**Background**

Our coastal survey group maps the sea floor from the dry beach out through the breaking waves. Boats cannot work there and divers should not. We need a tracked amphibious robot that drives into the surf and crawls along the seabed. Our own workshop, which has ordinary machine tools, will build and repair it.

**Goals**

- Carry 200 kg on deck. Our payload frames bolt down with M8 screws at 50 mm pitch, in two rows 200 mm apart.
- Travel at 0.4 m/s or more, and cover 12 km on one charge.
- At full load, climb a firm sand slope of 1 in 4, stand on it without power, and turn on the spot on level sand.
- Wait on the seabed for up to 100 days, then wake and drive.
- Carry our magnetometer (25 mm diameter, 110 mm long, 40 mm flange) at least 1.3 m from any motor.
- Hold a satellite aerial at least 0.7 m above the ground.

**Constraints**

- Sea water to 100 m depth, blown and suspended sand, breaking waves; IP68.
- At most 1.1 m wide, 2.1 m long and 1.2 m high, with all equipment fitted.
- At most 200 kg without payload, and fit to be lifted by a hoist.
- Mean ground pressure at full load no more than 10 kPa.
- A stop button that a person beside the robot can reach, at least 0.25 m above the moving tracks.
- It must split into its main sections without tools, for carrying over dunes. Batteries must be exchangeable on the beach with hand tools.
- Twelve robots a year.

## Design

**What the sand and the sea ask**

I start with weight. My budget is 150 kg, but the pieces, with walls for 100 m of water, add up to about 175 kg. I therefore load everything with 175 + 200 = 375 kg, or 3.68 kN.

Ground pressure sets the belts. On a flat run of 740 mm, two 305 mm belts give 3.68 kN / (2 × 0.305 × 0.74 m²) = 8.2 kPa. Anything narrower than 249 mm would pass 10 kPa. With a 360 mm gap between them the robot is 970 mm wide.

The slope of 1 in 4 takes 0.89 kN. With 15 per cent of the weight for drag it comes to 1.44 kN. Turning on the spot is harder on each drive. With sideways friction of 1.0 and even pressure, each track needs 3.68 kN × 0.74 / (4 × 0.665) = 1.02 kN. At the belt's 138 mm working radius that is 141 N·m, before drag.

At 100 m the sea presses with 1.0 MPa on every sealed housing.

**Drives at the back, inside the belts**

The magnetometer decides which end is driven. With the sprockets in front, a forward boom that keeps 1.3 m from the motors would make the robot about 2.5 m long. I drive at the rear, put the idlers in front, and run the boom forward.

Each track gets its own motor, so it steers by speed difference. Two drives end to end between the tracks would need 650 mm: 250 mm each, plus 75 mm for each plug. Even at the full 1.1 m width the belts leave 490 mm. So each drive sits in a sealed aluminium can that reaches into its sprocket drum.

The motor gives 2.4 N·m at 17 A. Through an 80:1 planetary reducer at 80 per cent efficiency that is 154 N·m, and 225 N·m at the controller's 25 A. The reducer is rated at 160 N·m and 256 N·m peak. A worm gear would hold the slope by itself, but at about 50 per cent efficiency it gives only 96 N·m. A spring-applied brake holds instead: 1.5 × 80 = 120 N·m a side, or 1.74 kN on both tracks against the slope's 0.89 kN, with no current during the long wait.

The output shaft has its own two 6007 bearings, so belt pull stays off the reducer. At peak torque the belt can pull 2 × 225 / 0.138 = 3.26 kN on the sprockets. Until the drum's inboard bush takes its share, the nearer bearing sees 3.26 × 38 / 20 = 6.2 kN, against a static rating of about 10 kN. Three 8 mm dowels carry the torque from hub to spider: 225 N·m at 32 mm radius is 47 MPa in shear. The stainless shaft is closer to its limit. Counting only the 22 mm core between its keyways, it sees 108 MPa in shear at peak. Before the bush bears, the belt's pull adds 3.26 kN × 63 mm = 205 N·m, or 196 MPa in bending. Together that is about 270 MPa, and annealed 316 yields near 205 MPa. The shaft needs a stronger steel or a thicker core, then a test at peak torque.

Two lip seals run on a hard-chromed sleeve. The drum closes round them and floods through filters, so it keeps sand out without having to resist pressure.

**Batteries in the track loop**

Two 51.2 V, 32 Ah modules hold 3.28 kWh. One behind the other under the deck, their cases would hang to 80 mm above the sand or lower, so one goes inside each track. A round housing would suit the pressure, but the module's diagonal is 219 mm, which is all the height between skid and rail. The case is therefore rectangular, 230 × 190 mm with 14 mm walls. Taken as a closed frame with mid-wall sides of 216 and 176 mm, its corner moment is 1.0 × (216² − 216 × 176 + 176²) / 12 = 3,300 N·mm per mm. With about 8 MPa for the walls' own compression, that gives 6 × 3,300 / 14² + 8 = 109 MPa. The 6061-T6 yields at about 276 MPa. The two channels are welded at the middle of the 190 mm walls, where bending is only 17 MPa, and the welded case is heat treated before its seal face is cut. The welds to the end and the mouth frame also cross the corners, and beside them I count on only about 170 MPa. Walls of 12 mm would see about 150 MPa, and a margin of 13 per cent is too little round lithium cells. The 14 mm walls leave 56 per cent and cost about 3 kg more for both cases.

**Frame, belt and deck**

Each pod is two laser-cut aluminium plates, 12.7 and 9.53 mm thick, bolted to milled cross blocks. Polyethylene skids and rails carry the belt on its steel slide clips. The idlers are polyethylene discs on greased acetal bushes and a hard-chromed axle. Two M12 screws a pod set that axle, which can travel 40 mm back and 10 mm forward. Drawn back, it should give 79 mm of slack where the belt's horns need 75 mm, which is little to spare; if the first belt sticks, the slide must be lengthened.

Two 38.1 mm aluminium tubes join the pods to the deck. With the load shared evenly, each end takes 0.92 kN at 224 mm from its saddle, or about 90 MPa at the bolt hole. If one tube takes a whole side, that doubles to 180 MPa. Four ball lock pins release the pods by hand.

The deck is 9.53 mm plate. It is weakest at the power box's front screws, where a cooling window and four holes leave 111 mm of its width. With all 200 kg there, 265 mm from one tube and 335 mm from the other, the moment is 290 N·m, or 173 MPa.

A 30 mm square mast carries aerial, receiver, camera, heading unit and stop button. The magnetometer sits in a PVC pipe, clamped above an aluminium boom tube.

At twelve robots a year I avoid moulds and castings. Plates are laser cut, housings milled, round parts turned and polyethylene routed. Belts, motors, reducers, brakes, bearings, seals, cells and connectors are bought. Laser cutting, heat treatment, anodising and hard chrome are beyond ordinary machine tools and must be sent out.

**Cables, assembly and service**

Wet-mate connectors share one 5/8-18 thread but have three contact patterns, so 51 V, 12 V and Ethernet cannot be crossed. The live half always has sockets. The pods' cables have no ties, because they come off with the pod. Leak probes sit in every drive, battery and box.

I build drives, batteries, boxes and mast separately. Each pod frame takes its drive, drum and slackened idlers, then the belt is worked on from outboard and tensioned through the empty battery bay. The battery slides in and two straps hold it. Last, both pods are pinned to the deck and the cables plugged in. Each housing has a port for a vacuum test.

**Check against the brief**

- Payload, 200 kg: static stress passes, with about 173 MPa in the deck and 180 MPa in a cross tube against a yield of 276 MPa. The M8 rows are as asked.
- Speed: met. 2,560 / 80 = 32 rpm, times twelve 72.3 mm pitches, is 0.46 m/s.
- Range, 12 km: to be tested. At 65 per cent overall efficiency the charge allows about 600 N of mean drag, against 550 N by my 15 per cent; more would need larger modules.
- Slope: met, with 2.2 kN of rated pull against 1.44 kN. The brakes hold it.
- Turning at full load: 141 N·m before drag, about 179 N·m with it. That is above the rated 154 and below the peak 225 N·m, so it is for short turns only and to be tested once the shaft is stronger.
- Waiting 100 days: to be tested. At an estimated 1.1 W the charge lasts about 124 days, so after 100 days some 0.6 kWh, less self-discharge, is left for driving.
- Magnetometer: met, about 1.5 m from the nearest motor.
- Aerial: met, 0.82 m up.
- Depth and IP68: to be tested. The battery case sees about 109 MPa against 170 MPa beside its welds, and every housing and the camera still need a pressure test.
- Waves, sand and corrosion: not shown. Wave force against the weight under water and the life of the five zinc anodes must be worked out, and the seals must be tested in sand.
- Size: met, 970 mm wide, about 1,863 mm long and about 1,025 mm high over the buoy lead.
- Mass: about 175 kg, under the limit but over my budget; to be weighed. Four M12 eye bolts, rated 340 kg each, lift it.
- Ground pressure: met, 8.2 kPa on average.
- Stop button: met, its lower edge 0.3 m above the lugs.
- Splitting without tools and battery exchange with a hex key: met, by lock pins, plug sleeves and eight M6 screws a battery.

There is no suspension, so shocks go straight into the frame. These, turning and fatigue at the bolt holes must be added to the deck and tube sums before release. The eye on the mast is for a light buoy line only; towing and lifting use the deck's eyes. Left open, the mast's eye would be 33 × 62 mm inside. A hoist hook would fit it, and the robot could fall from it. A nose on the plastic block behind the eye therefore fills it to within 8 mm of the rod, so that only the line passes.

The design is not released until those sums are done, the shaft is changed and an empty battery case has passed its pressure test.

design.py (build123d, millimetres) builds the pieces and their assembly, and ends with product, the parts list, where each made piece names the folder of its shop programs. Its other words: bodies: what moves as one, the first standing still; joins: how the copies of a body hold; joints: a tree, each at 0 in the pose drawn; stops: copies that meet at the end of a range; couples: gears, screws, belts and cables; followers: pushed along until they touch; rolls: how it runs on the floor; order: each copy with the way it comes from, and how far; show: about six seconds of the product at work; along: threaded on before the wire is fixed; carries: the load of its use; yearly: how many are made in a year; spec: the ratings, loads, sizes and flows of such a product; drives: what moves each axis; tools: tool points with their payload; harnesses: wires and cables with their ends, holds and runs, cut to length. Part 1 of 4:

FILE: design.py
"""Tracked amphibious surf-zone crawler: two track pods pinned to a deck with two sealed boxes, a mast and a sensor boom."""
import functools
import math

from build123d import *


# x runs forward from the sprocket axis; in a pod, v runs outboard from the middle of its belt.
SIDES = {"right": -1, "left": 1}
PORT = 15.875  # 5/8-18 UNF, the thread of wet-mate bulkhead connectors
PITCH = {3: 0.5, 4: 0.7, 5: 0.8, 6: 1, 8: 1.25, 10: 1.5, 12: 1.75, PORT: 1.411}
CLEAR = {3: 3.4, 4: 4.5, 5: 5.5, 6: 6.6, 8: 9, 10: 11, 12: 13.5}
LEAD_IN, SLIP, BOND, TIGHT = 0.5, 0.04, 0.06, 0.01  # chamfer; play of a pilot, of a bonded seat; a bearing's interference
SLEEVE_BORE, SLEEVE_D, SLEEVE_HEAD, SLEEVE_LIP = 6.4, 10, 14, 1  # headed sleeves take the screws' preload in polyethylene
SLEEVE_HOLE, STRIP_HOLE, SLEEVE_SINK, SUNK_SLEEVE = 10.2, 10.5, 15, 18
SHIM, HEEL_SHIM = 1.6, 2  # thickness of an M6 or M8 washer, and of a large M8 one
PIN_GRIP, PIN_PLAY = 0.02, 0.07  # a reamed hole that holds an ISO 2338 m6 pin, and one that slides over it
CORD, GROOVE_W, GROOVE_DEEP = 3.53, 4.7, 2.7  # face seal groove for AS568 2xx cord

# Track
GAUGE, BELT_W, BELT_T, LUG_H, ROWS = 665, 305, 8, 20, 36
WINDOW_V, WINDOW_W, BAR_L, SLIDER_T = 88, 26, 24, 1.2  # a steel clip round each bar between two windows slides on skids and rails
LUGS = [[(-128, 40), (-40, 44), (40, 44), (128, 40)], [(-140, 18), (-84, 40), (0, 48), (84, 40), (140, 18)]]  # v and width, in alternate rows
HORN_V, HORN_W, HORN_H = 38.5, 14, 12
TEETH, TOOTH_START, SPROCKET_R, TOOTH_H, SPROCKET_T = 12, 15, 134, 7, 20
LOWER_RUN, UPPER_RUN, NOSE_R = LUG_H + BELT_T, 313, 100
AXLE_Z = LOWER_RUN + SPROCKET_R
IDLER_X, IDLER_Z, IDLER_R, IDLER_V, IDLER_T = 875, 166, 127, 50, 25
BELT_ROUND = [(0, AXLE_Z, SPROCKET_R), (740, LOWER_RUN + NOSE_R, NOSE_R), (IDLER_X, IDLER_Z, IDLER_R), (700, UPPER_RUN - NOSE_R, NOSE_R), (200, UPPER_RUN - NOSE_R, NOSE_R)]

# Pod frame
INNER_V, INNER_T, OUTER_V, OUTER_T = -103, 12.7, 77, 9.53  # outboard face and thickness of each plate
PLATE_LOW, PLATE_HIGH = LOWER_RUN + 8, UPPER_RUN - 7  # skids and rails have 5 to wear
RAIL_T, SILL_T, SKID_TOP, SKID_SCREW_Z, SKID_X = 25, 25, 56, 45, (144, 770)
SKID_T = RAIL_T + SILL_T
RAIL_SCREWS = [(x, 290) for x in (160, 228, 277, 401, 452, 575, 625, 707)]
SKID_SCREWS = [(x, SKID_SCREW_Z) for x in (162, 228, 270, 450, 620, 735)]
GUIDE_X, GUIDE_L, GUIDE_LOW, GUIDE_SINK, INNER_GUIDE_T, OUTER_GUIDE_T = 410, 620, LOWER_RUN + 3, 10, 30, 20  # 2 to 2.5 from the horns, where the teeth allow 3
GUIDE_HOLES, GUIDE_SLEEVES = [(115 * k, SKID_SCREW_Z) for k in range(-2, 3)], (RAIL_T + INNER_GUIDE_T - GUIDE_SINK, OUTER_GUIDE_T - GUIDE_SINK)
BLOCK_W, BLOCK_H, BLOCK_L = 40, 124, OUTER_V - OUTER_T - INNER_V
BLOCKS = [(176, AXLE_Z), (686, IDLER_Z)]
BLOCK_SCREWS = [(-9, -50), (9, -50), (9, -24), (-9, 0), (9, 0), (9, 24), (9, 50), (-9, 50)]
BLOCK_WINDOWS, BLOCK_WINDOW_R = [(-48, 48, -12, 12), (-22, 22, -39, 39), (-48, 48, -74, -47)], 10  # z and v
ARM_X, ARM_V, ARM_T, ARM_SCREW_Z = BLOCKS[1][0] + BLOCK_W / 2, 24, 20, 38
SLIDE_FRONT, SLIDE_H, SLACKEN, TAKE_UP, BELT_GIVE = 25, 48, 40, 10, 8  # tensioner; a new belt gives less than the whole take-up
JACK_L, JACK_ROOM, JACK_WEB, LOCK_TURNS = 80, 31, 18, 6  # head and lock nut stand behind the arm's threaded web
PAD_D, PAD_T, PAD_SHANK, PAD_L = 16, 5, 8, 12  # DIN 6321 rest pad
JACK_TIP = JACK_ROOM + JACK_WEB + SLACKEN
SLIDE_BACK = IDLER_X - ARM_X - JACK_TIP - PAD_T
AXLE_D, AXLE_SEAT, AXLE_STUB, IDLER_CIRCLE, IDLER_PILOT, IDLER_SINK = 25, 30, 20, 64, 44, IDLER_T - SUNK_SLEEVE
AXLE_RUN, AXLE_LAND, WASHER_D, WASHER_T = AXLE_D - 0.15, AXLE_SEAT - 0.1, 38, 4  # hard chrome adds 0.05 to both diameters of the axle
BUSH_OD, BUSH_FLANGE, BUSH_LIP, BUSH_SEATS = 28, 35, 1.5, (46, 86)
IDLER_SEAL_OD, IDLER_SEAL_W, IDLER_SEALS, THRUST_L = 37, 4, (BUSH_SEATS[0] - 2, BUSH_SEATS[1] + 2), 4.5
THRUST_V = (BUSH_SEATS[0] - BUSH_LIP - 0.2, BUSH_SEATS[1] + BUSH_LIP + 0.3)  # the axle's shoulders leave the hub 0.5 of end play
AXLE_END, AXLE_SPOT = THRUST_V[1] + THRUST_L - 0.3, (6.5, 2)  # the set screws enter spot faces, which locate and clock the axle
IDLER_RING, POCKET_CIRCLE, POCKET_D, POCKET_DEEP = 230, 156, 68, 18
CROSS_X, CROSS_Z, CROSS_D, CROSS_WALL, CROSS_L = (135, 735), 247, 38.1, 4, 432
SOCKET_D, SOCKET_L, SOCKET_FLANGE, SOCKET_CIRCLE, PIN_Y, PIN_HOLE = 50, 88, 10, 63, 155, 10.1
SOCKET_BORE, SOCKET_MOUTH, SOCKET_FLARE, SOCKET_FLOAT = CROSS_D + 0.5, 47, 8, 1.5
POD_ANODE = (122, 110)

# Drive: places along v
HUB_V, HUB_END, HUB_D, HUB_CIRCLE, HUB_START = 63, 100, 46, 64, 45
SPROCKET_V, SPIDER_T, SPIDER_D, SPIDER_CIRCLE, SPIDER_RIM, TIE_CIRCLE, TIE_SPOT = WINDOW_V - SPROCKET_T / 2, 6, 178, 162, 3, 186, 16
DRUM_D, DRUM_ID, DRUM_PILOT, DRUM_ENDS, DRUM_WAIST = 155, 149, 165, (INNER_V + 1, SPROCKET_V - SPIDER_T), (-66, 62)
RACE_D, RACE_L, RING_BUSH_OD, RING_BUSH_L, WIPER_W = 145, 35, 155, 25, 7
RING_BUSH_PLAY = 0.7  # leaves room for the sleeve's chrome, the press fit and the laminate's swelling in water
BUSH_PIN_D, BUSH_PIN_L, BUSH_PIN_AT, BUSH_PIN_HOLE = 6, 8, 11, (7, 3.5)  # two radial pins lock the bush in the drum, and the inner sprocket covers them
HUB_DOWEL_D, HUB_DOWEL_L = 8, 28  # three dowels take the hub's torque: at 225 N m, 47 MPa in shear and 49 on the spider's holes
SHAFT_D, JOURNAL_D, BEARING_OD, BEARING_W, BEARING_V = 30, 35, 62, 14, (11, 31)
SEAL_OD, SEAL_W, SEAL_V, LAND_V = 52, 7, (47.5, 54.5), BEARING_V[1] + BEARING_W
KEY_L, HUB_KEYWAY, SHAFT_ENDS = 32, 3.3, (-22.5, HUB_END - WASHER_T - 0.5)
KEYWAY_L = KEY_L + 8  # the keyways run out at the shaft's ends
KEYWAY_V = [v + way * (KEYWAY_L / 2 - KEY_L) for v, way in zip(SHAFT_ENDS, (-1, 1))]
CAN_OD, CAN_ID, CAN_FRONT, CAN_REAR, CAN_CIRCLE, CAN_START = 140, 120, 21, -172, 130, 22.5
MOUNT_V, MOUNT_T, MOUNT_CIRCLE = INNER_V - INNER_T, 10, 160
NOSE_FACE, NOSE_FLANGE, CAP_T, SPIGOT_L, RING_GROOVE, RING_DEEP = 7, 39, 12, 14, 4, 2.35
CAP_PORT_X, CAN_PILOT, CAN_WAIST, CAN_WALL = 38, 146, (-66, 0), 5
RATIO, REDUCER_D, REDUCER_REAR, REDUCER_CIRCLE, REDUCER_START = 80, 118, -55, 104, 30
DOWEL_D, DOWEL_L = 6, 30  # two spring pins take the reducer's torque
STATOR_D, STATOR_L, STATOR_V, ROTOR_BORE = 85, 23, -87.5, 51
MOTOR_WALL, MOTOR_REAR, MOTOR_LEADS = -95, -105, (0, 35)
INPUT_KEY_V, BRAKE_KEY_V, ROTOR_END = -46.5, -113, -139
BRAKE_L, BRAKE_CIRCLE, ENCODER_POSTS = 31, 48, [(0, -16), (0, 16)]
BRAKE_REAR, STANDOFF, BOARD_T = MOTOR_REAR - BRAKE_L, 6, 1.6
SERVO_X, SERVO, SERVO_SCREW = -43, (24, 36, 30), 14
SERVO_SOCKETS = {"encoder": 8, "can": 0, "brake": -8}
PROBE, CAN_PROBE, POWER_PROBE, NAV_PROBE = (12, 6, 3), (13, 53), (-105, 20), (75, -25)  # a leak probe, and its places on the floors of can and boxes

# Battery
CASE_W, CASE_H, CASE_WALL, CASE_R, CASE_X, CASE_L = 230, 190, 14, 12, 226, 392
MOUTH_L = 58
MOUTH_R, CASE_FILLET, CASE_KEY, PACK_PROBE_Z = 10, 0.09 * IN, 6, -76
CASE_V, CASE_Z = INNER_V + CASE_W / 2, SKID_TOP + CASE_H / 2
CASE_END_T, CASE_LID_T, CASE_SKIN, CASE_SPIGOT, CASE_PORT, CASE_PORT_Z, WELD_BEVEL = 16, 18, 10, 4, 364, 45, 3
LATCH_AT, LATCH_HOLES, LATCH_REACH, LATCH_T, CATCH_HOLES = 375, (-10, -26), 20.5, 2, [(8, -8), (8, 8)]
HANDLE_U, HANDLE_PITCH, HANDLE_H, GRIP_T = 96, 124, 45, 2
BAY_X = (CASE_X - CASE_END_T - 0.6, CASE_X + CASE_L + CASE_LID_T + 0.6)
FENCE_T, FENCE_H, LEDGE = 16, 24, (56, 94, 8)
MODULE, TRAY_T, TRAY_POCKET, POST_U, POST_L, BUFFER_H = (176, 130, 294), 15, 5, 78, 50, 20  # the lid squeezes each buffer by 1.6
TRAY_FRONT = CASE_SPIGOT + MODULE[2] + 2 * (TRAY_T - TRAY_POCKET)
BMS_Z, BMS_SCREW, FUSE_Z, FUSE_SCREW, TRAY_SLOT_Z = -30, 55, 20, 32, 48
STRAP_X, STRAP_W, STRAP_T, STRAP_R, STRAP_SCREW = (360, 532), 55, 3.04, 3.2, 18
STRAP_LOW, STRAP_HIGH, STRAP_TOP_Z, STRAP_HOLE = 37, 273, 263, 7

# Deck and boxes
DECK_X, DECK_W, DECK_T, DECK_Z = (65, 900), 250, 9.53, 280
LIFT_EYES = [(x, y) for x in (90, 690) for y in (-100, 100)]  # round the centre of gravity; either pair takes a towing bridle
SADDLE_L, SADDLE_W, SADDLE_SINK, SEAT_R = 48, 25, 3, 7.5  # the upper saddles sit in pockets under the deck, which take the steering forces
SADDLE_Y, SADDLE_H, CABLE_HOLE, CABLE_SLOT, DECK_ANODE = 108, DECK_Z - DECK_T + SADDLE_SINK - CROSS_Z, (585, 62), (70, 46), (790, 75)
BOX_W, BOX_WALL, BOX_FLOOR, BOX_R, POCKET_R, LID_T, SCREW_EDGE, SEAL_EDGE = 164, 16, 10, 6, 12, 10, 5, 11.5
POWER_X, POWER_L, POWER_H, POWER_PORT_Y, POWER_PORT_Z = 290, 340, 72, 45, 42
LID_SPIGOT, SPIGOT_PLAY, SPIGOT_LEAD = 5, 0.5, 1  # under the power lid
POWER_FEET = [(x, y) for x in (-110, 110) for y in (-73, 73)]
LID_Y = BOX_W / 2 - SCREW_EDGE
POWER_SCREWS = [(x, y) for x in range(-155, 156, 62) for y in (-LID_Y, LID_Y)]
NAV_X, NAV_L, NAV_H, NAV_Z, NAV_PORT_Z = 331, 234, 78, DECK_Z + POWER_H + LID_T, 58
NAV_PITCH, NAV_END_PITCH, EAR_OUT, EAR_T = 67, 56, 12, 15
EAR_L = NAV_L - 3 * NAV_PITCH
NAV_SCREWS = [(k * NAV_PITCH / 2, j * LID_Y) for k in (-3, -1, 1, 3) for j in (-1, 1)] + [(k * (NAV_L / 2 - SCREW_EDGE), j * NAV_END_PITCH / 2) for k in (-1, 1) for j in (-1, 1)]
EAR_SCREWS = [(k * NAV_PITCH / 2, j * (BOX_W + EAR_OUT) / 2) for k in (-3, 3) for j in (-1, 1)]
LINK_Y, SERVICE_Y, PAYLOAD_Y, SIDE_PORT_X = -32, 28, -42, 18
CLIP_AT, CLIP_LEAN, CLIP_D, CLIP_T, CLIP_REACH = (85, 42), 20, 10, 1.2, 13
POWER_BOARD, POWER_POSTS = (170, 116), [(x, y) for x in (-80, 0, 80) for y in (-53, 0, 53) if x or y]
IO_BOARD, IO_X, IO_POSTS = (70, 110), 20, [(x, y) for x in (-30, 30) for y in (-50, 50)]
ENCODER_BOARD = (36, 42)
UNITS = {"Computer": ((-60, 0), (72, 100, 20)), "Network switch": ((80, 28), (32, 56, 12))}  # place and size in the deck box
UNIT_SOCKETS = {"Computer": [(22, -20), (22, 25)], "Network switch": [(-8, -9), (-8, 9), (8, -9), (8, 9)]}
FOOT_T, FOOT_EDGE, SOCKET_H = 3, 4, 4
CONNECTOR_THREAD, PLUG_FACE, PLUG_END, CONTACT_L, SENSOR_THREAD = 19, 26, 75, 9, 20

# Nets of the plugs, in the order of their pins
CAN_NETS, ETHERNET_NETS = ["CANH", "CANL"], ["TX+", "TX-", "RX+", "RX-"]
LINK_NETS, MAST_NETS = ["+12V", "GND", *CAN_NETS, "COIL", "RUN", "ARMED", "LEAK"], ["MAST_12V", "GND", *CAN_NETS, "COIL"]
ENCODER_NETS, LEAK_NETS, DEPTH_NETS = ["+5V", "GND", "CS", "CLK", "MISO", "LEAK"], ["LEAK", "GND"], ["+3V3", "GND", "SDA", "SCL"]

# Mast
MAST_X, MAST_W, MAST_WALL, MAST_R, MAST_LOW, MAST_TOP = 610, 30, 3, 4, 312, 988
FOOT_W, FOOT_L, FOOT_H, FOOT_BOLTS = 50, 40, 115, (330, 378)
FOOT_SCREWS = [(x, y) for x in (-12, 12) for y in (-17, 17)]
EYE_Z, EYE_BACK, EYE_TIP, EYE_R, EYE_ROD, EYE_GAP = (735, 805), 538, 638, 24, 8, 8
EYE_BLOCK, EYE_BLOCK_T, EYE_BLOCK_BOLT = (600, 820), 20, 620
RECEIVER, RECEIVER_Z, RECEIVER_BOLTS = (50, 24, 92), 717, (750, 790)
HEADING, HEADING_Z = (30, 24, 60), 740  # on the mast's far side, 450 above the drive currents
STOP, STOP_Z, STOP_SCREW, GLAND_L = (36, 60, 24), 660, 18, 10  # on the mast's far side, 320 above the tracks
SHELF_Z, SHELF_T, SHELF_R, SHELF_LOW, SHELF_X, SHELF_W = 820, 1.9, 2, 735, (-36, 72), 50
AERIAL_AT, STROBE_AT = (46, -42), (-20, -42)
CAMERA_X, CLAMP_Z, CLAMP_T, CAMERA_SCREW_X = 522, 520, 24, 553
FLOAT_AT, FLOAT_LEAN, FLOAT_D, FLOAT_L = (663, 38, 873), 30, 48, 108
LANYARD_D, LANYARD_Y, LANYARD_Z = 5, 7, (915, 895)
LEAD_END, LEAD_LEAN, MAST_CLIP_Z = (739, 20, 865), 15, 425

# Boom
BOOM_D, BOOM_WALL, BOOM_Z, BOOM_X = 48.3, 3.7, 318, (670, 1540)  # 1 1/2 inch schedule 40 pipe
PIPE_D, PIPE_WALL = 60.3, 5.54  # 2 inch schedule 80 PVC pipe to ASTM D1785, the nearest stock size
PIPE_FIT, PIPE_BORE, CEMENT = 59.5, 50, 0.1  # the pipes' ends are turned and bored to these sizes, which clean up on any stock
PIPE_Z, FITTING_D, COLLAR_D, COLLAR_L = 391, 70, 66, 60
REAR_CAP, COUPLING, END_CAP, REAR_WALL, END_WALL, PIPE_STOP = (765, 815), (1513, 1597), (1634, 1690), 16, 12, 4
NECK_X = (REAR_CAP[0] + REAR_WALL, (sum(COUPLING) - PIPE_STOP) / 2)
NOSE_X = (NECK_X[1] + PIPE_STOP, END_CAP[1] - END_WALL)
BRACKET_X, BRACKET_L, BRACKET_W, BRACKET_TOP, BRACKET_BOLT, SLIT = (845, 1280), 55, 94, 427, 36, 2
BRACKET_SLEEVE, BRACKET_NIP, BRACKET_SPOT = (SLEEVE_BORE, 8, 128), 0.7, 18.5  # each bolt closes its slit by the nip, and then tightens on its sleeve
BRACKET_SEAT = DECK_Z + BRACKET_SLEEVE[2] + BRACKET_NIP
BRACKET_BORES = [(PIPE_Z, PIPE_D + 0.1, 1), (BOOM_Z, BOOM_D + 0.1, -1)]
HEEL_X, HEEL_H, PORTAL_Y, PORTAL_T = 690, 70, 78, 24
HEEL_SLEEVE, HEEL_HOLE = (8.4, 13, HEEL_H), 13.5  # takes the bolt's preload and pins the boom
BOOM_SCREW, COUPLING_RINGS, COUPLING_RING = 18, range(12, 73, 10), (1.5, 0.6)
SENSOR_D, CARRIER_L, SENSOR_CIRCLE, SENSOR_FLANGE = 25, 60, 33, 2
NECK_L, NECK_SEAT, NECK_BORE, NECK_SPIGOT, NECK_SCREW = 40, 52, 30, 25, 23
PIPE_X = (NECK_X[0] + NECK_L, NECK_X[1] - NECK_L)

UP, DOWN = (Align.CENTER, Align.CENTER, Align.MIN), (Align.CENTER, Align.CENTER, Align.MAX)
X, Y, Z = Vector(1, 0, 0), Vector(0, 1, 0), Vector(0, 0, 1)
FLIP = Rot(180, 0, 0)
BOTH = (-1, 1)


# ---------------------------------------------------------------- features

def facing(at, way, x=None):
    return Location(Plane(at, x_dir=x, z_dir=way))


def level(points, z, way=Z):
    return [facing((x, y, z), way, X) for x, y in points]


def circle_of(d, count, start=0):
    turns = [math.radians(start + 360 * k / count) for k in range(count)]
    return [(d / 2 * math.cos(t), d / 2 * math.sin(t)) for t in turns]


def turned(*corners):
    """Half section through corners (diameter, z) or (diameter, z, chamfer)."""
    flat, points = [Vector(c[0] / 2, c[1]) for c in corners], []
    for k, (corner, p) in enumerate(zip(corners, flat)):
        beside = (flat[k - 1], flat[(k + 1) % len(flat)])
        points += [p + (q - p).normalized() * corner[2] for q in beside] if len(corner) > 2 else [p]
    with BuildSketch(Plane.XZ) as half:
        with BuildLine():
            Polyline(*points, close=True)
        make_face()
    return half.sketch


def drill(places, d, depth):
    with Locations(*places):
        Cylinder(d / 2, depth, align=DOWN, mode=Mode.SUBTRACT)


def tap(places, d, depth):
    """A blind thread; its core hole goes two pitches deeper."""
    drill(places, d, depth)
    drill(places, round(d - PITCH[d] + 0.01, 1), depth + 2 * PITCH[d])


def panel(x0, x1, y0, y1, r=0, mode=Mode.ADD):
    with Locations(((x0 + x1) / 2, (y0 + y1) / 2)):
        RectangleRounded(x1 - x0, y1 - y0, r, mode=mode) if r else Rectangle(x1 - x0, y1 - y0, mode=mode)


def keyseat(d, v, length, width, depth, way=X):
    """Floor of a DIN 6885 keyway in a shaft along z."""
    with BuildSketch(Plane(way * (d / 2 - depth) + Z * v, x_dir=Z, z_dir=way)) as seat:
        SlotOverall(length, width)
    return seat.sketch


def seal_groove(length, width, r, z):
    with BuildSketch(Plane.XY.offset(z)) as groove:
        RectangleRounded(length + GROOVE_W, width + GROOVE_W, r + GROOVE_W / 2)
        RectangleRounded(length - GROOVE_W, width - GROOVE_W, r - GROOVE_W / 2, mode=Mode.SUBTRACT)
    return groove.sketch


def rims(part, d):
    return [e for e in part.edges().filter_by(GeomType.CIRCLE) if abs(e.radius - d / 2) < 1e-6]


def belt_normals():
    """The outward direction of each straight run."""
    pairs = zip(BELT_ROUND, BELT_ROUND[1:] + BELT_ROUND[:1])
    return [math.atan2(b[1] - a[1], b[0] - a[0]) - math.acos((a[2] - b[2]) / math.dist(a[:2], b[:2])) for a, b in pairs]


def belt_loop(out):
    """The belt's way round sprocket, skids, idler and rails, so far outside its inner face."""
    def on(c, t):
        return c[0] + (c[2] + out) * math.cos(t), c[1] + (c[2] + out) * math.sin(t)

    normals = belt_normals()
    with BuildLine() as way:
        for k, c in enumerate(BELT_ROUND):
            start, wrap = normals[k - 1], (normals[k] - normals[k - 1]) % math.tau
            ThreePointArc(on(c, start), on(c, start + wrap / 2), on(c, start + wrap))
            Line(on(c, start + wrap), on(BELT_ROUND[(k + 1) % len(BELT_ROUND)], start + wrap))
    return way.wire()


def belt_rods():
    """The places of the belt's cross rods, with z outward."""
    middle = belt_loop(BELT_T / 2)
    first = (math.pi - belt_normals()[-1]) % math.tau * (SPROCKET_R + BELT_T / 2) / middle.length
    return [facing(middle @ u, (middle % u).cross(Z), middle % u) for u in ((first + k / ROWS) % 1 for k in range(ROWS))]


GUIDE_SCREWS = [(GUIDE_X + x, z) for x, z in GUIDE_HOLES]
RUNNER_SCREWS = [(x + k * FENCE_T / 2, SKID_TOP + FENCE_H / 2) for x, k in zip(BAY_X, BOTH)]
BLOCK_HOLES = [(x + dx, z + dz) for x, z in BLOCKS for dx, dz in BLOCK_SCREWS]
SOCKET_HOLES = [(x + dx, CROSS_Z + dz) for x in CROSS_X for dx, dz in circle_of(SOCKET_CIRCLE, 4, 45)]
STRAP_HOLES = [x + k * STRAP_SCREW for x in STRAP_X for k in BOTH]
STRAP_FEET = [(x, SKID_SCREW_Z) for x in STRAP_HOLES]
MOUNT_HOLES, CAN_HOLES = circle_of(MOUNT_CIRCLE, 8), circle_of(CAN_CIRCLE, 8, CAN_START)
HUB_HOLES, TIE_HOLES, IDLER_HOLES = circle_of(HUB_CIRCLE, 6, HUB_START), circle_of(TIE_CIRCLE, 6, HUB_START), circle_of(IDLER_CIRCLE, 6, 30)
SPIDER_HOLES, IDLER_POCKETS, SENSOR_HOLES = circle_of(SPIDER_CIRCLE, 6, HUB_START), circle_of(POCKET_CIRCLE, 6, 30), circle_of(SENSOR_CIRCLE, 2)
HUB_DOWELS = circle_of(HUB_CIRCLE, 3, HUB_START + 30)
BREATHERS = [facing(X * k * DRUM_D / 2, X * k) for k in BOTH]
BUSH_PINS = [facing((0, k * DRUM_PILOT / 2, DRUM_ENDS[0] + WIPER_W + BUSH_PIN_AT), Y * k) for k in BOTH]
REDUCER_HOLES, DOWEL_HOLES, BRAKE_HOLES = circle_of(REDUCER_CIRCLE, 6, REDUCER_START), circle_of(REDUCER_CIRCLE, 2), circle_of(BRAKE_CIRCLE, 3)
SERVO_HOLES = [(SERVO_X, k * SERVO_SCREW) for k in BOTH]
SADDLES = [(x, k * SADDLE_Y) for x in CROSS_X for k in BOTH]
SADDLE_SEATS = [(x - SADDLE_L / 2, x + SADDLE_L / 2, *sorted((k * (SADDLE_Y - SADDLE_W / 2 - SEAT_R), k * (DECK_W / 2 + 2 * SEAT_R)))) for x in CROSS_X for k in BOTH]


# ---------------------------------------------------------------- pod frame

def make_inner_plate():
    with BuildPart() as plate:
        with BuildSketch() as outline:
            Polygon((-96, 90), (148, PLATE_LOW), (752, PLATE_LOW), (752, 62), (ARM_X, 96), (ARM_X, 200), (776, 215), (776, 299), (700, PLATE_HIGH), (190, PLATE_HIGH), (100, 297), (-96, 230), align=None)
            fillet(outline.vertices().group_by(Axis.X)[0], 88)
            fillet([p for p in outline.vertices() if p.X > 90], 10)
            with Locations((0, AXLE_Z)):
                Circle(CAN_PILOT / 2 + 0.3, mode=Mode.SUBTRACT)
            with Locations(*[(x, CROSS_Z) for x in CROSS_X]):  # sand washes out of the sockets
                Circle(15, mode=Mode.SUBTRACT)
            for x0, x1 in ((206, 365), (385, 535), (555, 636)):
                panel(x0, x1, 70, 270, 12, Mode.SUBTRACT)
        extrude(amount=INNER_T / 2, both=True)
        drill(level(BLOCK_HOLES, INNER_T / 2), CLEAR[8], INNER_T)
        drill(level(RUNNER_SCREWS, INNER_T / 2), CLEAR[6], INNER_T)
        drill(level(RAIL_SCREWS + GUIDE_SCREWS + SKID_SCREWS[-1:] + SOCKET_HOLES + [POD_ANODE] + [(x, AXLE_Z + z) for x, z in MOUNT_HOLES], INNER_T / 2), 6, INNER_T)
    return plate.part


def make_outer_plate():
    with BuildPart() as plate:
        with BuildSketch() as outline:
            Polygon((148, PLATE_LOW), (752, PLATE_LOW), (752, 62), (ARM_X, 96), (ARM_X, 228), (727, 246), (727, 302), (700, PLATE_HIGH), (190, PLATE_HIGH), (148, 301), align=None)
            Polygon((666, 250), (710, 250), (702, 274), (670, 274), align=None, mode=Mode.SUBTRACT)
            fillet(outline.vertices(), 6)
            panel(468, 488, 257, 271, 3, Mode.SUBTRACT)
            # The battery slides in here; only its rebated end passes the step in the rear corner
            top, step = SKID_TOP + CASE_H + 4, (BAY_X[0] + CASE_KEY - 1, SKID_TOP + CASE_H - CASE_KEY + 2)
            with BuildSketch(mode=Mode.SUBTRACT) as bay:
                Polygon((BAY_X[0], SKID_TOP - 1), (BAY_X[1], SKID_TOP - 1), (BAY_X[1], top), (step[0], top), step, (BAY_X[0], step[1]), align=None)
                fillet(bay.vertices(), 2)
        extrude(amount=OUTER_T / 2, both=True)
        drill(level(BLOCK_HOLES, OUTER_T / 2), CLEAR[8], OUTER_T)
        drill(level(RUNNER_SCREWS, OUTER_T / 2), CLEAR[6], OUTER_T)
        drill(level(RAIL_SCREWS + SKID_SCREWS + GUIDE_SCREWS + [(x, z) for x in STRAP_HOLES for z in (SKID_SCREW_Z, STRAP_TOP_Z)], OUTER_T / 2), 6, OUTER_T)
    return plate.part


def wear_strip(x0, x1, z0, z1, thickness, holes, gap=SLIDER_T):
    inside = Face(belt_loop(-gap))
    with BuildPart() as strip:
        with BuildSketch() as outline:
            add(inside)
            panel(x0, x1, z0, z1, mode=Mode.INTERSECT)
            ends = outline.vertices().group_by(Axis.X)
            fillet(ends[0] + ends[-1], 8)
        extrude(amount=thickness / 2, both=True)
        drill(level(holes, thickness / 2), STRIP_HOLE, thickness)
    return strip.part


def make_top_rail():
    return wear_strip(140, 730, 275, 2 * UPPER_RUN, RAIL_T, RAIL_SCREWS)


def make_inner_skid():
    return wear_strip(*SKID_X, 0, SKID_TOP, RAIL_T, GUIDE_SCREWS + SKID_SCREWS[-1:])


def make_outer_skid():
    return wear_strip(*SKID_X, 0, SKID_TOP, RAIL_T, SKID_SCREWS + STRAP_FEET)


def make_battery_sill():
    return wear_strip(*SKID_X, 0, SKID_TOP, SILL_T, SKID_SCREWS + STRAP_FEET, 6)


def horn_guide(thickness):
    with BuildPart() as guide:
        with BuildSketch():
            panel(-GUIDE_L / 2, GUIDE_L / 2, GUIDE_LOW, SKID_TOP, 8)
        extrude(amount=thickness)
        with Locations(*level(GUIDE_HOLES, thickness)):
            CounterBoreHole(STRIP_HOLE / 2, SLEEVE_SINK / 2, GUIDE_SINK)
    return guide.part


def make_inner_guide():
    return horn_guide(INNER_GUIDE_T)


def make_outer_guide():
    return horn_guide(OUTER_GUIDE_T)


def make_bay_runner():  # the battery slides on its ledge and along its fence
    with BuildPart() as runner:
        with BuildSketch():
            panel(-FENCE_T / 2, FENCE_T / 2, INNER_V, INNER_V + BLOCK_L, 1)
        extrude(amount=FENCE_H)
        Box(*LEDGE, align=DOWN)
        tap([facing((0, v, FENCE_H / 2), Y * k) for v, k in zip((INNER_V, INNER_V + BLOCK_L), BOTH)], 6, 18)
    return runner.part


def make_cross_block():
    with BuildPart() as block:
        with Locations((0, 0, INNER_V)):
            Box(BLOCK_W, BLOCK_H, BLOCK_L, align=UP)
        with BuildSketch(Plane.YZ):  # the jack screws wind back through the windows, where a socket reaches them from the battery bay; sand washes out
            for window in BLOCK_WINDOWS:
                panel(*window, BLOCK_WINDOW_R)
        extrude(amount=BLOCK_W, both=True, mode=Mode.SUBTRACT)
        tap(level(BLOCK_SCREWS, INNER_V + BLOCK_L) + level(BLOCK_SCREWS, INNER_V, -Z), 8, 19)
        drill([facing((BLOCK_W / 2, j * ARM_SCREW_Z, k * ARM_V), X) for j in BOTH for k in BOTH], CLEAR[8], BLOCK_W)
    return block.part


def make_idler_arm():
    axle = IDLER_X - ARM_X
    front = axle + SLIDE_FRONT + TAKE_UP
    with BuildPart() as arm:
        with BuildSketch() as outline:
            Polygon((0, -52), (front + 15, -36), (front + 15, 36), (0, 52), align=None)
            fillet(outline.vertices().group_by(Axis.X)[-1], 15)
            panel(-20, JACK_ROOM, -25, 25, 5, Mode.SUBTRACT)  # spanner room at the jack screw's head and lock nut
            panel(JACK_ROOM + JACK_WEB, front, -SLIDE_H / 2, SLIDE_H / 2, 5, Mode.SUBTRACT)
        extrude(amount=ARM_T / 2, both=True)
        tap([facing((0, k * ARM_SCREW_Z, 0), -X) for k in BOTH], 8, 19)
        drill([facing(X * JACK_ROOM, -X)], 12, JACK_WEB)
        drill([facing((front + 15, 0, 0), X)], CLEAR[6], 15)  # a key reaches the set screw
    return arm.part


def make_tension_block():
    with BuildPart() as block:
        with BuildSketch(Plane.XY.offset(-ARM_T / 2)):
            panel(-SLIDE_BACK, SLIDE_FRONT, 0.15 - SLIDE_H / 2, SLIDE_H / 2 - 0.15, 5)
        extrude(amount=ARM_T + 0.1)
        with BuildSketch(Plane.XY.offset(ARM_T / 2 + 0.1)):
            panel(-SLIDE_BACK, SLIDE_FRONT, -SLIDE_H / 2 - 6, SLIDE_H / 2 + 6, 5)
        extrude(amount=4.2)
        Hole(AXLE_SEAT / 2)
        chamfer(rims(block, AXLE_SEAT), LEAD_IN)
        with BuildSketch():  # a worn rest pad is pushed out from this window
            panel(PAD_L + 2 - SLIDE_BACK, -AXLE_SEAT / 2 - 7, -15, 15, 7.5)
        extrude(amount=ARM_T, both=True, mode=Mode.SUBTRACT)
        drill([facing((-SLIDE_BACK, 0, 0), -X)], PAD_SHANK - PIN_GRIP, PAD_L + 2)
        drill([facing((SLIDE_FRONT, 0, 0), X)], 6, SLIDE_FRONT)
    return block.part


def make_idler_axle():  # hard chromed; its shoulders carry the inboard seals and take the bushes' thrust
    (inner, outer), stub, middle = THRUST_V, AXLE_STUB - SLIP, sum(BUSH_SEATS) / 2
    half = [(AXLE_LAND, inner, LEAD_IN), (AXLE_RUN, inner), (AXLE_RUN, outer, LEAD_IN), (stub, outer), (stub, AXLE_END, LEAD_IN), (0, AXLE_END)]
    ends = [facing(Z * k * AXLE_END, Z * k) for k in BOTH]
    with BuildPart() as axle:
        revolve(turned(*half, *[(d, -z, *edge) for d, z, *edge in reversed(half)]), Axis.Z)
        tap(ends, 10, 20)
        drill([facing((AXLE_LAND / 2, 0, k * ARM_V), X) for k in BOTH], *AXLE_SPOT)
        # A grease nipple in place of the end screw fills the hub between its bushes, and flushes the seals
        drill(ends, 8.5, AXLE_END - middle + 3)
        drill([facing((-AXLE_D / 2, 0, k * middle), -X) for k in BOTH], 3.5, AXLE_D / 2)
    return axle.part


def make_thrust_ring():  # hard chromed; the outboard seal runs on its rim and the bush's flange on its face
    with BuildPart() as ring:
        revolve(turned((AXLE_STUB, 0, LEAD_IN), (AXLE_LAND, 0, LEAD_IN), (AXLE_LAND, THRUST_L), (AXLE_STUB, THRUST_L)), Axis.Z)
    return ring.part


def make_idler_wheel():
    with BuildPart() as wheel:
        revolve(turned((IDLER_PILOT, 0), (2 * IDLER_R, 0), (2 * IDLER_R, IDLER_T - 1, 2), (IDLER_RING, IDLER_T - 1), (IDLER_RING, IDLER_T), (IDLER_PILOT, IDLER_T, 1)), Axis.Z)
        drill(level(IDLER_POCKETS, 0, -Z), POCKET_D, POCKET_DEEP)
        with Locations(*level(IDLER_HOLES, 0, -Z)):
            CounterBoreHole(SLEEVE_HOLE / 2, SLEEVE_SINK / 2, IDLER_SINK)
    return wheel.part


def make_idler_hub():
    face, pilot, room = IDLER_V + IDLER_T, IDLER_PILOT - 0.1, BUSH_FLANGE + 0.5
    back, recess = (v + k * IDLER_SEAL_W for v, k in zip(IDLER_SEALS, BOTH))
    inboard, outboard = ([(BUSH_OD, bush, LEAD_IN), (room, bush), (room, seal), (IDLER_SEAL_OD, seal), (IDLER_SEAL_OD, mouth, LEAD_IN)]
                         for bush, seal, mouth in zip(BUSH_SEATS, IDLER_SEALS, (back, recess)))  # the seats of a bush and a seal at each end
    with BuildPart() as hub:
        revolve(turned(*inboard, (pilot, back, 1), (pilot, face), (80, face, LEAD_IN), (80, face + 7, LEAD_IN), (48, face + 7), (48, recess + WASHER_T, LEAD_IN),
                       (WASHER_D + 1, recess + WASHER_T, LEAD_IN), (WASHER_D + 1, recess), *reversed(outboard)), Axis.Z)
        drill(level(IDLER_HOLES, face + 7), 6, 7)
    return hub.part


def make_end_washer():
    with BuildPart() as washer:
        revolve(turned((CLEAR[10], 0), (WASHER_D, 0), (WASHER_D, WASHER_T, LEAD_IN), (CLEAR[10], WASHER_T)), Axis.Z)
    return washer.part


def make_pod_socket():  # its flared mouth finds the cross tube
    with BuildPart() as socket:
        revolve(turned((SOCKET_BORE, 0), (76, 0, LEAD_IN), (76, SOCKET_FLANGE, LEAD_IN), (SOCKET_D, SOCKET_FLANGE), (SOCKET_D, SOCKET_L, LEAD_IN),
                       (SOCKET_MOUTH, SOCKET_L), (SOCKET_BORE, SOCKET_L - SOCKET_FLARE)), Axis.Z)
        drill(level(circle_of(SOCKET_CIRCLE, 4, 45), SOCKET_FLANGE), CLEAR[6], SOCKET_FLANGE)
        drill([facing((0, SOCKET_D / 2 + 1, GAUGE / 2 + MOUNT_V - PIN_Y), Y)], PIN_HOLE, SOCKET_D + 2)
    return socket.part


def make_front_socket():  # oblong, so that the spacing of the two cross tubes needn't match that of the sockets
    blank = make_pod_socket()
    with BuildPart() as socket:
        add(blank)
        with BuildSketch():
            SlotOverall(SOCKET_BORE + 2 * SOCKET_FLOAT, SOCKET_BORE)
        extrude(amount=SOCKET_L, mode=Mode.SUBTRACT)
    return socket.part


# ---------------------------------------------------------------- drive

def sprocket(bore, holes, sink=0):
    with BuildPart() as wheel:
        with BuildSketch() as outline:
            Circle(SPROCKET_R - SLIDER_T)
            with PolarLocations(SPROCKET_R + 2, TEETH, TOOTH_START):
                Trapezoid(46, 16, 55, rotation=-90)
            Circle(SPROCKET_R + TOOTH_H, mode=Mode.INTERSECT)
            fillet([p for p in outline.vertices() if abs(p.Y) > 1], 5)
            Circle(bore / 2, mode=Mode.SUBTRACT)
        extrude(amount=SPROCKET_T)
        chamfer(ShapeList(rims(wheel, bore)).sort_by(Axis.Z)[-1], 1)
        drill(level(holes, SPROCKET_T), SLEEVE_HOLE, SPROCKET_T)
        if sink:
            drill(level(holes, SPROCKET_T), TIE_SPOT, sink)
    return wheel.part


def make_outer_sprocket():
    blank = sprocket(HUB_D, HUB_HOLES)
    with BuildPart() as wheel:
        add(blank)
        drill(level(HUB_DOWELS, 0, -Z), HUB_DOWEL_D + 0.1, HUB_V + HUB_DOWEL_L + 1 - SPROCKET_V)
    return wheel.part


def make_inner_sprocket():
    return sprocket(DRUM_PILOT, TIE_HOLES, SPROCKET_T - SUNK_SLEEVE)


def make_sprocket_bush():  # the drum's inboard bearing, which runs in filtered water behind the wiper
    bore, seat = RACE_D + RING_BUSH_PLAY, RING_BUSH_OD + 0.08  # fabric laminate shrinks no more than its aluminium seat, so the grip stays in cold water
    with BuildPart() as bush:
        revolve(turned((bore, 0, 1), (seat, 0, 1), (seat, RING_BUSH_L, 1), (bore, RING_BUSH_L, 1)), Axis.Z)
        drill([facing((0, k * seat / 2, BUSH_PIN_AT), Y * k) for k in BOTH], *BUSH_PIN_HOLE)
    return bush.part


def wear_sleeve(bore, outside, length):
    """Hard chromed, and bonded on with a compound that also seals it; warmed, it comes off again."""
    with BuildPart() as sleeve:
        revolve(turned((bore, 0, LEAD_IN), (outside, 0), (outside, length - 2), (outside - 1.5, length), (bore, length)), Axis.Z)
    return sleeve.part


def make_can_sleeve():
    return wear_sleeve(CAN_OD + BOND, RACE_D, RACE_L)


def make_seal_sleeve():  # goes on after the bearings
    return wear_sleeve(SHAFT_D, JOURNAL_D, HUB_V - LAND_V)


def make_sprocket_hub():
    flange, boss, seat = SPROCKET_V - SPIDER_T, HUB_D - 0.1, HUB_END - WASHER_T
    with BuildPart() as hub:
        revolve(turned((SHAFT_D, HUB_V, LEAD_IN), (84, HUB_V, LEAD_IN), (84, flange, LEAD_IN), (boss, flange), (boss, HUB_END, LEAD_IN),
                       (WASHER_D + 1, HUB_END, LEAD_IN), (WASHER_D + 1, seat), (SHAFT_D, seat, LEAD_IN)), Axis.Z)
        Box(SHAFT_D + 2 * HUB_KEYWAY, 8, 3 * HUB_END, mode=Mode.SUBTRACT)  # two DIN 6885 keyways
        drill(level(HUB_HOLES, flange), 6, flange - HUB_V)
        drill(level(HUB_DOWELS, flange), HUB_DOWEL_D - PIN_GRIP, flange - HUB_V)
    return hub.part


def make_spider():  # drives the drum and closes its outboard end
    pilot = DRUM_ID - 0.1
    with BuildPart() as spider:
        revolve(turned((HUB_D, 0, LEAD_IN), (pilot - 8, 0), (pilot - 8, -SPIDER_RIM), (pilot, -SPIDER_RIM, LEAD_IN), (pilot, 0), (SPIDER_D, 0, LEAD_IN),
                       (SPIDER_D, SPIDER_T, LEAD_IN), (HUB_D, SPIDER_T)), Axis.Z)
        drill(level(HUB_HOLES, SPIDER_T), CLEAR[6], SPIDER_T)
        drill(level(HUB_DOWELS, SPIDER_T), HUB_DOWEL_D + PIN_PLAY, SPIDER_T)
        with Locations(*level(SPIDER_HOLES, SPIDER_T)):
            CounterSinkHole(CLEAR[6] / 2, 6.72, counter_sink_angle=90)  # ISO 10642 M6
    return spider.part


def make_sprocket_drum():  # joins both sprockets, and keeps the sand from can, bush and shaft seals
    (mouth, top), (low, high), pilot = DRUM_ENDS, DRUM_WAIST, DRUM_PILOT - 0.1
    seat, flange = mouth + WIPER_W + RING_BUSH_L, TIE_CIRCLE + 14
    with BuildPart() as drum:
        revolve(turned((RING_BUSH_OD, mouth, LEAD_IN), (pilot, mouth, 1), (pilot, -SPROCKET_V), (flange, -SPROCKET_V, LEAD_IN), (flange, low, LEAD_IN), (DRUM_D, low),
                       (DRUM_D, high - 24), (SPIDER_D, high), (SPIDER_D, top, LEAD_IN), (DRUM_ID, top, LEAD_IN), (DRUM_ID, seat), (RING_BUSH_OD, seat)), Axis.Z)
        tap(level(SPIDER_HOLES, top), 6, 12)
        drill(level(TIE_HOLES, low), 6, low + SPROCKET_V)
        drill(BREATHERS, 5, DRUM_D - DRUM_ID)
        drill(BUSH_PINS, BUSH_PIN_D - PIN_GRIP, BUSH_PIN_L)
    return drum.part


def make_drive_shaft():
    end, seat, collar = SHAFT_D - SLIP, JOURNAL_D + TIGHT, BEARING_V[0] + BEARING_W
    tail, tip = SHAFT_ENDS
    with BuildPart() as shaft:
        revolve(turned((0, tail), (end, tail, 1), (end, BEARING_V[0] - 1), (seat, BEARING_V[0] - 1, 1), (seat, collar), (41, collar, LEAD_IN), (41, BEARING_V[1], LEAD_IN),
                       (seat, BEARING_V[1]), (seat, LAND_V, 0.8), (end, LAND_V), (end, tip, 1), (0, tip)), Axis.Z)
        for v in KEYWAY_V:
            for k in BOTH:
                extrude(keyseat(SHAFT_D, v, KEYWAY_L, 8, 4, X * k), 5, mode=Mode.SUBTRACT)
        tap([facing(Z * tip, Z)], 10, 20)
    return shaft.part


def spigot(root, way, bore=CAN_ID):
    """Corners of a spigot that enters a bore, with its O-ring groove, from its tip to its root."""
    d, floor, middle, half = bore - 0.1, bore - 2 * RING_DEEP, root + way * SPIGOT_L / 2, way * RING_GROOVE / 2
    return [(d, root + way * SPIGOT_L, 1), (d, middle + half), (floor, middle + half), (floor, middle - half), (d, middle - half), (d, root)]


def make_drive_nose():
    shoulder, face, lip = LAND_V, HUB_V - 1, HUB_V + 5
    seat = BEARING_OD + BOND / 2  # the standing outer rings slide in with retaining compound, so that no press force passes the balls
    with BuildPart() as nose:
        revolve(turned((seat, NOSE_FACE, LEAD_IN), *spigot(CAN_FRONT, -1), (CAN_OD, CAN_FRONT, LEAD_IN), (CAN_OD, NOSE_FLANGE, 1), (94, NOSE_FLANGE), (94, lip, LEAD_IN),
                       (86, lip, LEAD_IN), (86, face), (SEAL_OD, face, LEAD_IN), (SEAL_OD, SEAL_V[0]), (44, SEAL_V[0]),
                       (44, shoulder + 0.5), (56, shoulder + 0.5), (56, shoulder), (seat, shoulder)), Axis.Z)
        drill(level(CAN_HOLES, NOSE_FLANGE), CLEAR[5], NOSE_FLANGE - CAN_FRONT)
        tap(level(REDUCER_HOLES, NOSE_FACE, -Z), 6, 21)
        drill(level(DOWEL_HOLES, NOSE_FACE, -Z), DOWEL_D, DOWEL_L / 2)
    return nose.part


def make_drive_can():
    back, flange, waist, (low, high) = MOUNT_V - MOUNT_T, MOUNT_CIRCLE + 14, CAN_ID + 2 * CAN_WALL, CAN_WAIST
    ramp = (CAN_OD - waist) / 2
    with BuildPart() as can:
        revolve(turned((CAN_ID, CAN_REAR, 1), (CAN_OD, CAN_REAR, LEAD_IN), (CAN_OD, back), (flange, back, LEAD_IN), (flange, MOUNT_V, LEAD_IN), (CAN_PILOT, MOUNT_V), (CAN_PILOT, INNER_V, LEAD_IN),
                       (CAN_OD, INNER_V), (CAN_OD, low), (waist, low + ramp), (waist, high - ramp), (CAN_OD, high), (CAN_OD, CAN_FRONT, LEAD_IN), (CAN_ID, CAN_FRONT, 1)), Axis.Z)
        drill(level(MOUNT_HOLES, MOUNT_V), CLEAR[6], MOUNT_T)
        tap(level(CAN_HOLES, CAN_FRONT) + level(CAN_HOLES, CAN_REAR, -Z), 5, 15)
    return can.part


def make_drive_cap():
    back = CAN_REAR - CAP_T
    with BuildPart() as cap:
        revolve(turned((0, CAN_REAR), (106, CAN_REAR), (106, CAN_REAR + SPIGOT_L, 1), *spigot(CAN_REAR, 1), (CAN_OD, CAN_REAR, LEAD_IN), (CAN_OD, back, 1), (0, back)), Axis.Z)
        drill(level(CAN_HOLES, CAN_REAR), CLEAR[5], CAP_T)
        drill(level([(k * CAP_PORT_X, 0) for k in BOTH], CAN_REAR), PORT, CAP_T)
    return cap.part


def make_motor_housing():
    wall = MOTOR_WALL - MOTOR_REAR
    with BuildPart() as housing:
        revolve(turned((24, MOTOR_REAR), (CAN_ID - 0.5, MOTOR_REAR, 1), (CAN_ID - 0.5, REDUCER_REAR, 1), (STATOR_D + BOND, REDUCER_REAR, LEAD_IN), (STATOR_D + BOND, STATOR_V), (82, STATOR_V),
                       (82, MOTOR_WALL), (28 + BOND / 2, MOTOR_WALL, LEAD_IN), (28 + BOND / 2, MOTOR_WALL - 8), (24, MOTOR_WALL - 8)), Axis.Z)
        drill(level(REDUCER_HOLES, REDUCER_REAR), CLEAR[6], REDUCER_REAR - MOTOR_REAR)
        drill(level(BRAKE_HOLES, MOTOR_WALL), 3, wall)
        drill(level([MOTOR_LEADS], MOTOR_WALL), 11, wall)
        tap(level(SERVO_HOLES, MOTOR_REAR, -Z), 3, 7)
    return housing.part


def make_rotor_shaft():
    tail, seat, drum, nose = 10 - SLIP, 12 + TIGHT, ROTOR_BORE - BOND, 12 - SLIP
    low, high = STATOR_V - 2, STATOR_V + STATOR_L + 2
    with BuildPart() as shaft:
        revolve(turned((0, ROTOR_END), (tail, ROTOR_END, LEAD_IN), (tail, MOTOR_WALL - 9), (seat, MOTOR_WALL - 9, LEAD_IN), (seat, MOTOR_WALL), (16, MOTOR_WALL), (16, low - 3), (55, low - 3), (55, low),
                       (drum, low), (drum, high, 1), (18, high), (18, REDUCER_REAR - 1), (nose, REDUCER_REAR - 1), (nose, -37, LEAD_IN), (0, -37)), Axis.Z)
        drill([facing(Z * ROTOR_END, -Z)], 6.1, 2)
        extrude(keyseat(12, INPUT_KEY_V, 16, 4, 2.5), 3, mode=Mode.SUBTRACT)
        extrude(keyseat(10, BRAKE_KEY_V, 10, 3, 1.8), 2, mode=Mode.SUBTRACT)
    return shaft.part


def bare_board(size, posts):
    with BuildPart() as board:
        with BuildSketch():
            Rectangle(*size)
            with Locations(*posts):
                Circle(1.6, mode=Mode.SUBTRACT)
        extrude(amount=BOARD_T)
    return board.part


def make_encoder_board():
    return bare_board(ENCODER_BOARD, ENCODER_POSTS)


# ---------------------------------------------------------------- battery: z runs along the case, x outboard

LATCHES = [facing((k * CASE_W / 2, 0, LATCH_AT), X * k, Z) for k in (1, -1)]
CATCHES = [p * Pos(LATCH_REACH, 0, 0) for p in LATCHES]
HANDLE_HOLES = [(HANDLE_U, k * HANDLE_PITCH / 2) for k in BOTH]
CASE_SEAL = (CASE_W - 12, CASE_H - 12, 10)  # the way round suits the AS568-272 ring

CASE_INSIDE = (CASE_W - 2 * CASE_WALL, CASE_H - 2 * CASE_WALL)
BMS_HOLES, FUSE_HOLES = [(k * BMS_SCREW, BMS_Z) for k in BOTH], [(k * FUSE_SCREW, FUSE_Z) for k in BOTH]
POST_HOLES = [(k * POST_U, 0) for k in BOTH]
PACK_ANODE = facing((-CASE_W / 2, 0, -CASE_END_T / 2), -X, Y)


def make_battery_case():
    """A milled channel; two are welded along the side walls, where the sea's pressure bends them least. All seams take 4643 filler, and the welded case is solution treated and aged."""
    with BuildPart() as half:
        with BuildSketch() as section:
            RectangleRounded(CASE_W, CASE_H, CASE_R)
            RectangleRounded(*CASE_INSIDE, CASE_FILLET, mode=Mode.SUBTRACT)
            panel(-CASE_W, CASE_W, -CASE_H, 0, mode=Mode.INTERSECT)
            chamfer([section.vertices().sort_by_distance((k * CASE_W / 2, 0))[0] for k in BOTH], WELD_BEVEL)  # TIG seam, dressed flush
        extrude(amount=CASE_L - MOUTH_L)
    return half.part


def make_battery_mouth():
    """A frame of one piece, so that no seam crosses the lid's O-ring; the channels' seams end in the weld that runs all round it."""
    with BuildPart() as mouth:
        with BuildSketch(Plane.XY.offset(CASE_L)):
            RectangleRounded(CASE_W, CASE_H, CASE_R)
            RectangleRounded(*CASE_INSIDE, MOUTH_R, mode=Mode.SUBTRACT)
        extrude(amount=-MOUTH_L)
        chamfer(mouth.faces().sort_by(Axis.Z)[0].outer_wire().edges(), WELD_BEVEL)
        drill([facing((-CASE_W / 2, k * CASE_PORT_Z, CASE_PORT), -X) for k in BOTH], PORT, CASE_WALL)
        tap([p * Pos(x, 0, 0) for p in LATCHES for x in LATCH_HOLES], 4, 7.5)
    return mouth.part


def case_cover(thickness, sealed):
    """A ribbed plate with a spigot that enters the case."""
    with BuildPart() as cover:
        with BuildSketch():
            RectangleRounded(CASE_W, CASE_H, CASE_R)
        extrude(amount=-thickness)
        if not sealed:  # the rebates key the battery to its bay
            with Locations(*[(0, k * CASE_H / 2, -thickness) for k in BOTH]):
                Box(CASE_W, 2 * CASE_KEY, 2 * CASE_KEY, mode=Mode.SUBTRACT)
        chamfer(cover.edges().group_by(Axis.Z)[0], 1)
        with BuildSketch():
            RectangleRounded(CASE_INSIDE[0] - 1, CASE_INSIDE[1] - 1.6, MOUTH_R)
        extrude(amount=CASE_SPIGOT)
        chamfer(cover.edges().group_by(Axis.Z)[-1], 1)
        with BuildSketch(Plane.XY.offset(CASE_SKIN - thickness)):
            with GridLocations(90, 82, 2, 2):
                RectangleRounded(80, 68, 12)
        extrude(amount=thickness, mode=Mode.SUBTRACT)
        if sealed:
            extrude(seal_groove(*CASE_SEAL, 0), -GROOVE_DEEP, mode=Mode.SUBTRACT)
            tap([facing((k * CASE_W / 2, y, CASE_L - LATCH_AT - LATCH_REACH - x), X * k) for k in BOTH for x, y in CATCH_HOLES], 4, 7.5)
        else:
            chamfer(cover.faces().filter_by(Plane.XY).filter_by_position(Axis.Z, -0.1, 0.1)[0].outer_wire().edges(), WELD_BEVEL)  # the weld is dressed flush
            tap([PACK_ANODE], 6, 12)
        tap(level(HANDLE_HOLES, -thickness, -Z), 6, 12)
    return cover.part


def make_battery_end():
    return case_cover(CASE_END_T, False)


def make_battery_lid():
    return case_cover(CASE_LID_T, True)


def make_battery_handle():
    half = HANDLE_PITCH / 2
    with BuildPart() as handle:
        with BuildSketch(Plane.YZ):
            panel(-half - 7, half + 7, 0, HANDLE_H, 1.5)
            panel(7 - half, half - 7, -20, HANDLE_H - 10, 8, Mode.SUBTRACT)
        extrude(amount=6, both=True)
        drill(level([(0, k * half) for k in BOTH], HANDLE_H), CLEAR[6], HANDLE_H)
    return handle.part


def make_cell_tray():
    with BuildPart() as tray:
        with BuildSketch():
            RectangleRounded(CASE_INSIDE[0] - 2, CASE_INSIDE[1] - 2, 8)
            with Locations((0, TRAY_SLOT_Z)):
                SlotOverall(120, 20, mode=Mode.SUBTRACT)
        extrude(amount=-TRAY_T)
        with BuildSketch(Plane.XY.offset(-TRAY_T)):
            RectangleRounded(MODULE[0] + 0.4, MODULE[1] + 0.4, 6)
        extrude(amount=TRAY_POCKET, mode=Mode.SUBTRACT)
        drill(level(POST_HOLES, 0), CLEAR[6], TRAY_T)
        drill(level(BMS_HOLES + FUSE_HOLES, 0), 4, TRAY_T)
    return tray.part


def make_battery_strap():
    top, t = SKID_TOP + CASE_H, STRAP_T
    with BuildPart() as strap:
        with BuildSketch(Plane.YZ) as section:
            Polygon((SKID_T, STRAP_LOW), (SKID_T + t, STRAP_LOW), (SKID_T + t, top + t), (t, top + t), (t, STRAP_HIGH), (0, STRAP_HIGH), (0, top), (SKID_T, top), align=None)
            for corner, r in (((SKID_T, top), STRAP_R), ((t, top + t), STRAP_R), ((SKID_T + t, top + t), STRAP_R + t), ((0, top), STRAP_R + t)):
                fillet(section.vertices().sort_by_distance(corner)[0], r)
        extrude(amount=STRAP_W / 2, both=True)
        drill([facing((k * STRAP_SCREW, y + t, z), Y) for k in BOTH for y, z in ((SKID_T, SKID_SCREW_Z), (0, STRAP_TOP_Z))], STRAP_HOLE, t)
    return strap.part


# ---------------------------------------------------------------- deck and boxes

POWER_PORTS = [facing((j * POWER_L / 2, k * POWER_PORT_Y, POWER_PORT_Z), X * j) for j in BOTH for k in (*BOTH, 0)]
SWITCH_PORT, POWER_VENT = (facing((x, BOX_W / 2, POWER_PORT_Z), Y, X) for x in (45, -120))
NAV_PORTS = [facing((j * NAV_L / 2, y, NAV_PORT_Z), X * j) for j, y in ((-1, LINK_Y), (-1, SERVICE_Y), (1, PAYLOAD_Y), (1, 0), (1, -PAYLOAD_Y))]
NAV_VENT, DEPTH_PORT = (facing((k * SIDE_PORT_X, BOX_W / 2, NAV_PORT_Z), Y) for k in BOTH)
CLIP_PORT, MAST_CLIP = facing((CLIP_AT[0], BOX_W / 2, CLIP_AT[1]), Y, X), facing((0, -MAST_W / 2, MAST_CLIP_Z), -Y, X)
UNIT_HOLES = [(x, y + k * (size[1] / 2 - FOOT_EDGE)) for (x, y), size in UNITS.values() for k in BOTH]


def box_seal(length):
    return length - 2 * SEAL_EDGE, BOX_W - 2 * SEAL_EDGE, POCKET_R + BOX_WALL - SEAL_EDGE


def make_cross_tube():
    with BuildPart() as tube:
        with BuildSketch(Plane.XZ):
            Circle(CROSS_D / 2)
            Circle(CROSS_D / 2 - CROSS_WALL, mode=Mode.SUBTRACT)
        extrude(amount=CROSS_L / 2, both=True)
        drill(level([(0, k * SADDLE_Y) for k in BOTH], CROSS_D), CLEAR[8], 2 * CROSS_D)
        with BuildSketch():  # the lock pins hold along the tube; the slots take up its clocking and its place in the socket
            with Locations(*[(0, k * PIN_Y) for k in BOTH]):
                SlotOverall(PIN_HOLE + 2.4 + 2 * SOCKET_FLOAT, PIN_HOLE)
        extrude(amount=CROSS_D, both=True, mode=Mode.SUBTRACT)
    return tube.part


def make_saddle():
    with BuildPart() as saddle:
        with BuildSketch(Plane.XZ):
            panel(0.05 - SADDLE_L / 2, SADDLE_L / 2 - 0.05, 8, SADDLE_H, LEAD_IN)
            Circle(CROSS_D / 2, mode=Mode.SUBTRACT)
        extrude(amount=SADDLE_W / 2, both=True)
        drill([Pos(0, 0, SADDLE_H)], CLEAR[8], SADDLE_H)
    return saddle.part


def make_deck():
    bolts = SADDLES + [(HEEL_X, 0)] + [(BRACKET_X[0], k * PORTAL_Y) for k in BOTH]
    screws = [(POWER_X + x, y) for x, y in POWER_FEET] + [(MAST_X + x, y) for x, y in FOOT_SCREWS] + [(BRACKET_X[0], k * BRACKET_BOLT) for k in BOTH]
    with BuildPart() as deck:
        with BuildSketch():
            panel(*DECK_X, -DECK_W / 2, DECK_W / 2, 20)
            for x0, x1 in ((165, 290), (310, 435)):  # water cools the power box from below
                panel(x0, x1, -55, 55, 15, Mode.SUBTRACT)
            with Locations(*[(CABLE_HOLE[0], k * CABLE_HOLE[1]) for k in BOTH]):  # a plug passes
                SlotOverall(*CABLE_SLOT, mode=Mode.SUBTRACT)
        extrude(amount=-DECK_T)
        with BuildSketch(Plane.XY.offset(-DECK_T)):
            for seat in SADDLE_SEATS:
                panel(*seat, SEAT_R)
        extrude(amount=SADDLE_SINK, mode=Mode.SUBTRACT)
        drill(level(bolts, 0), CLEAR[8], DECK_T)
        drill(level(screws, 0), CLEAR[6], DECK_T)
        drill(level([DECK_ANODE], 0), 6, DECK_T)
        drill(level(LIFT_EYES, 0), 12, DECK_T)
        drill(level([(x, k * 100) for x in range(200, 651, 50) for k in BOTH], 0), 8, DECK_T)  # payload grid
    return deck.part
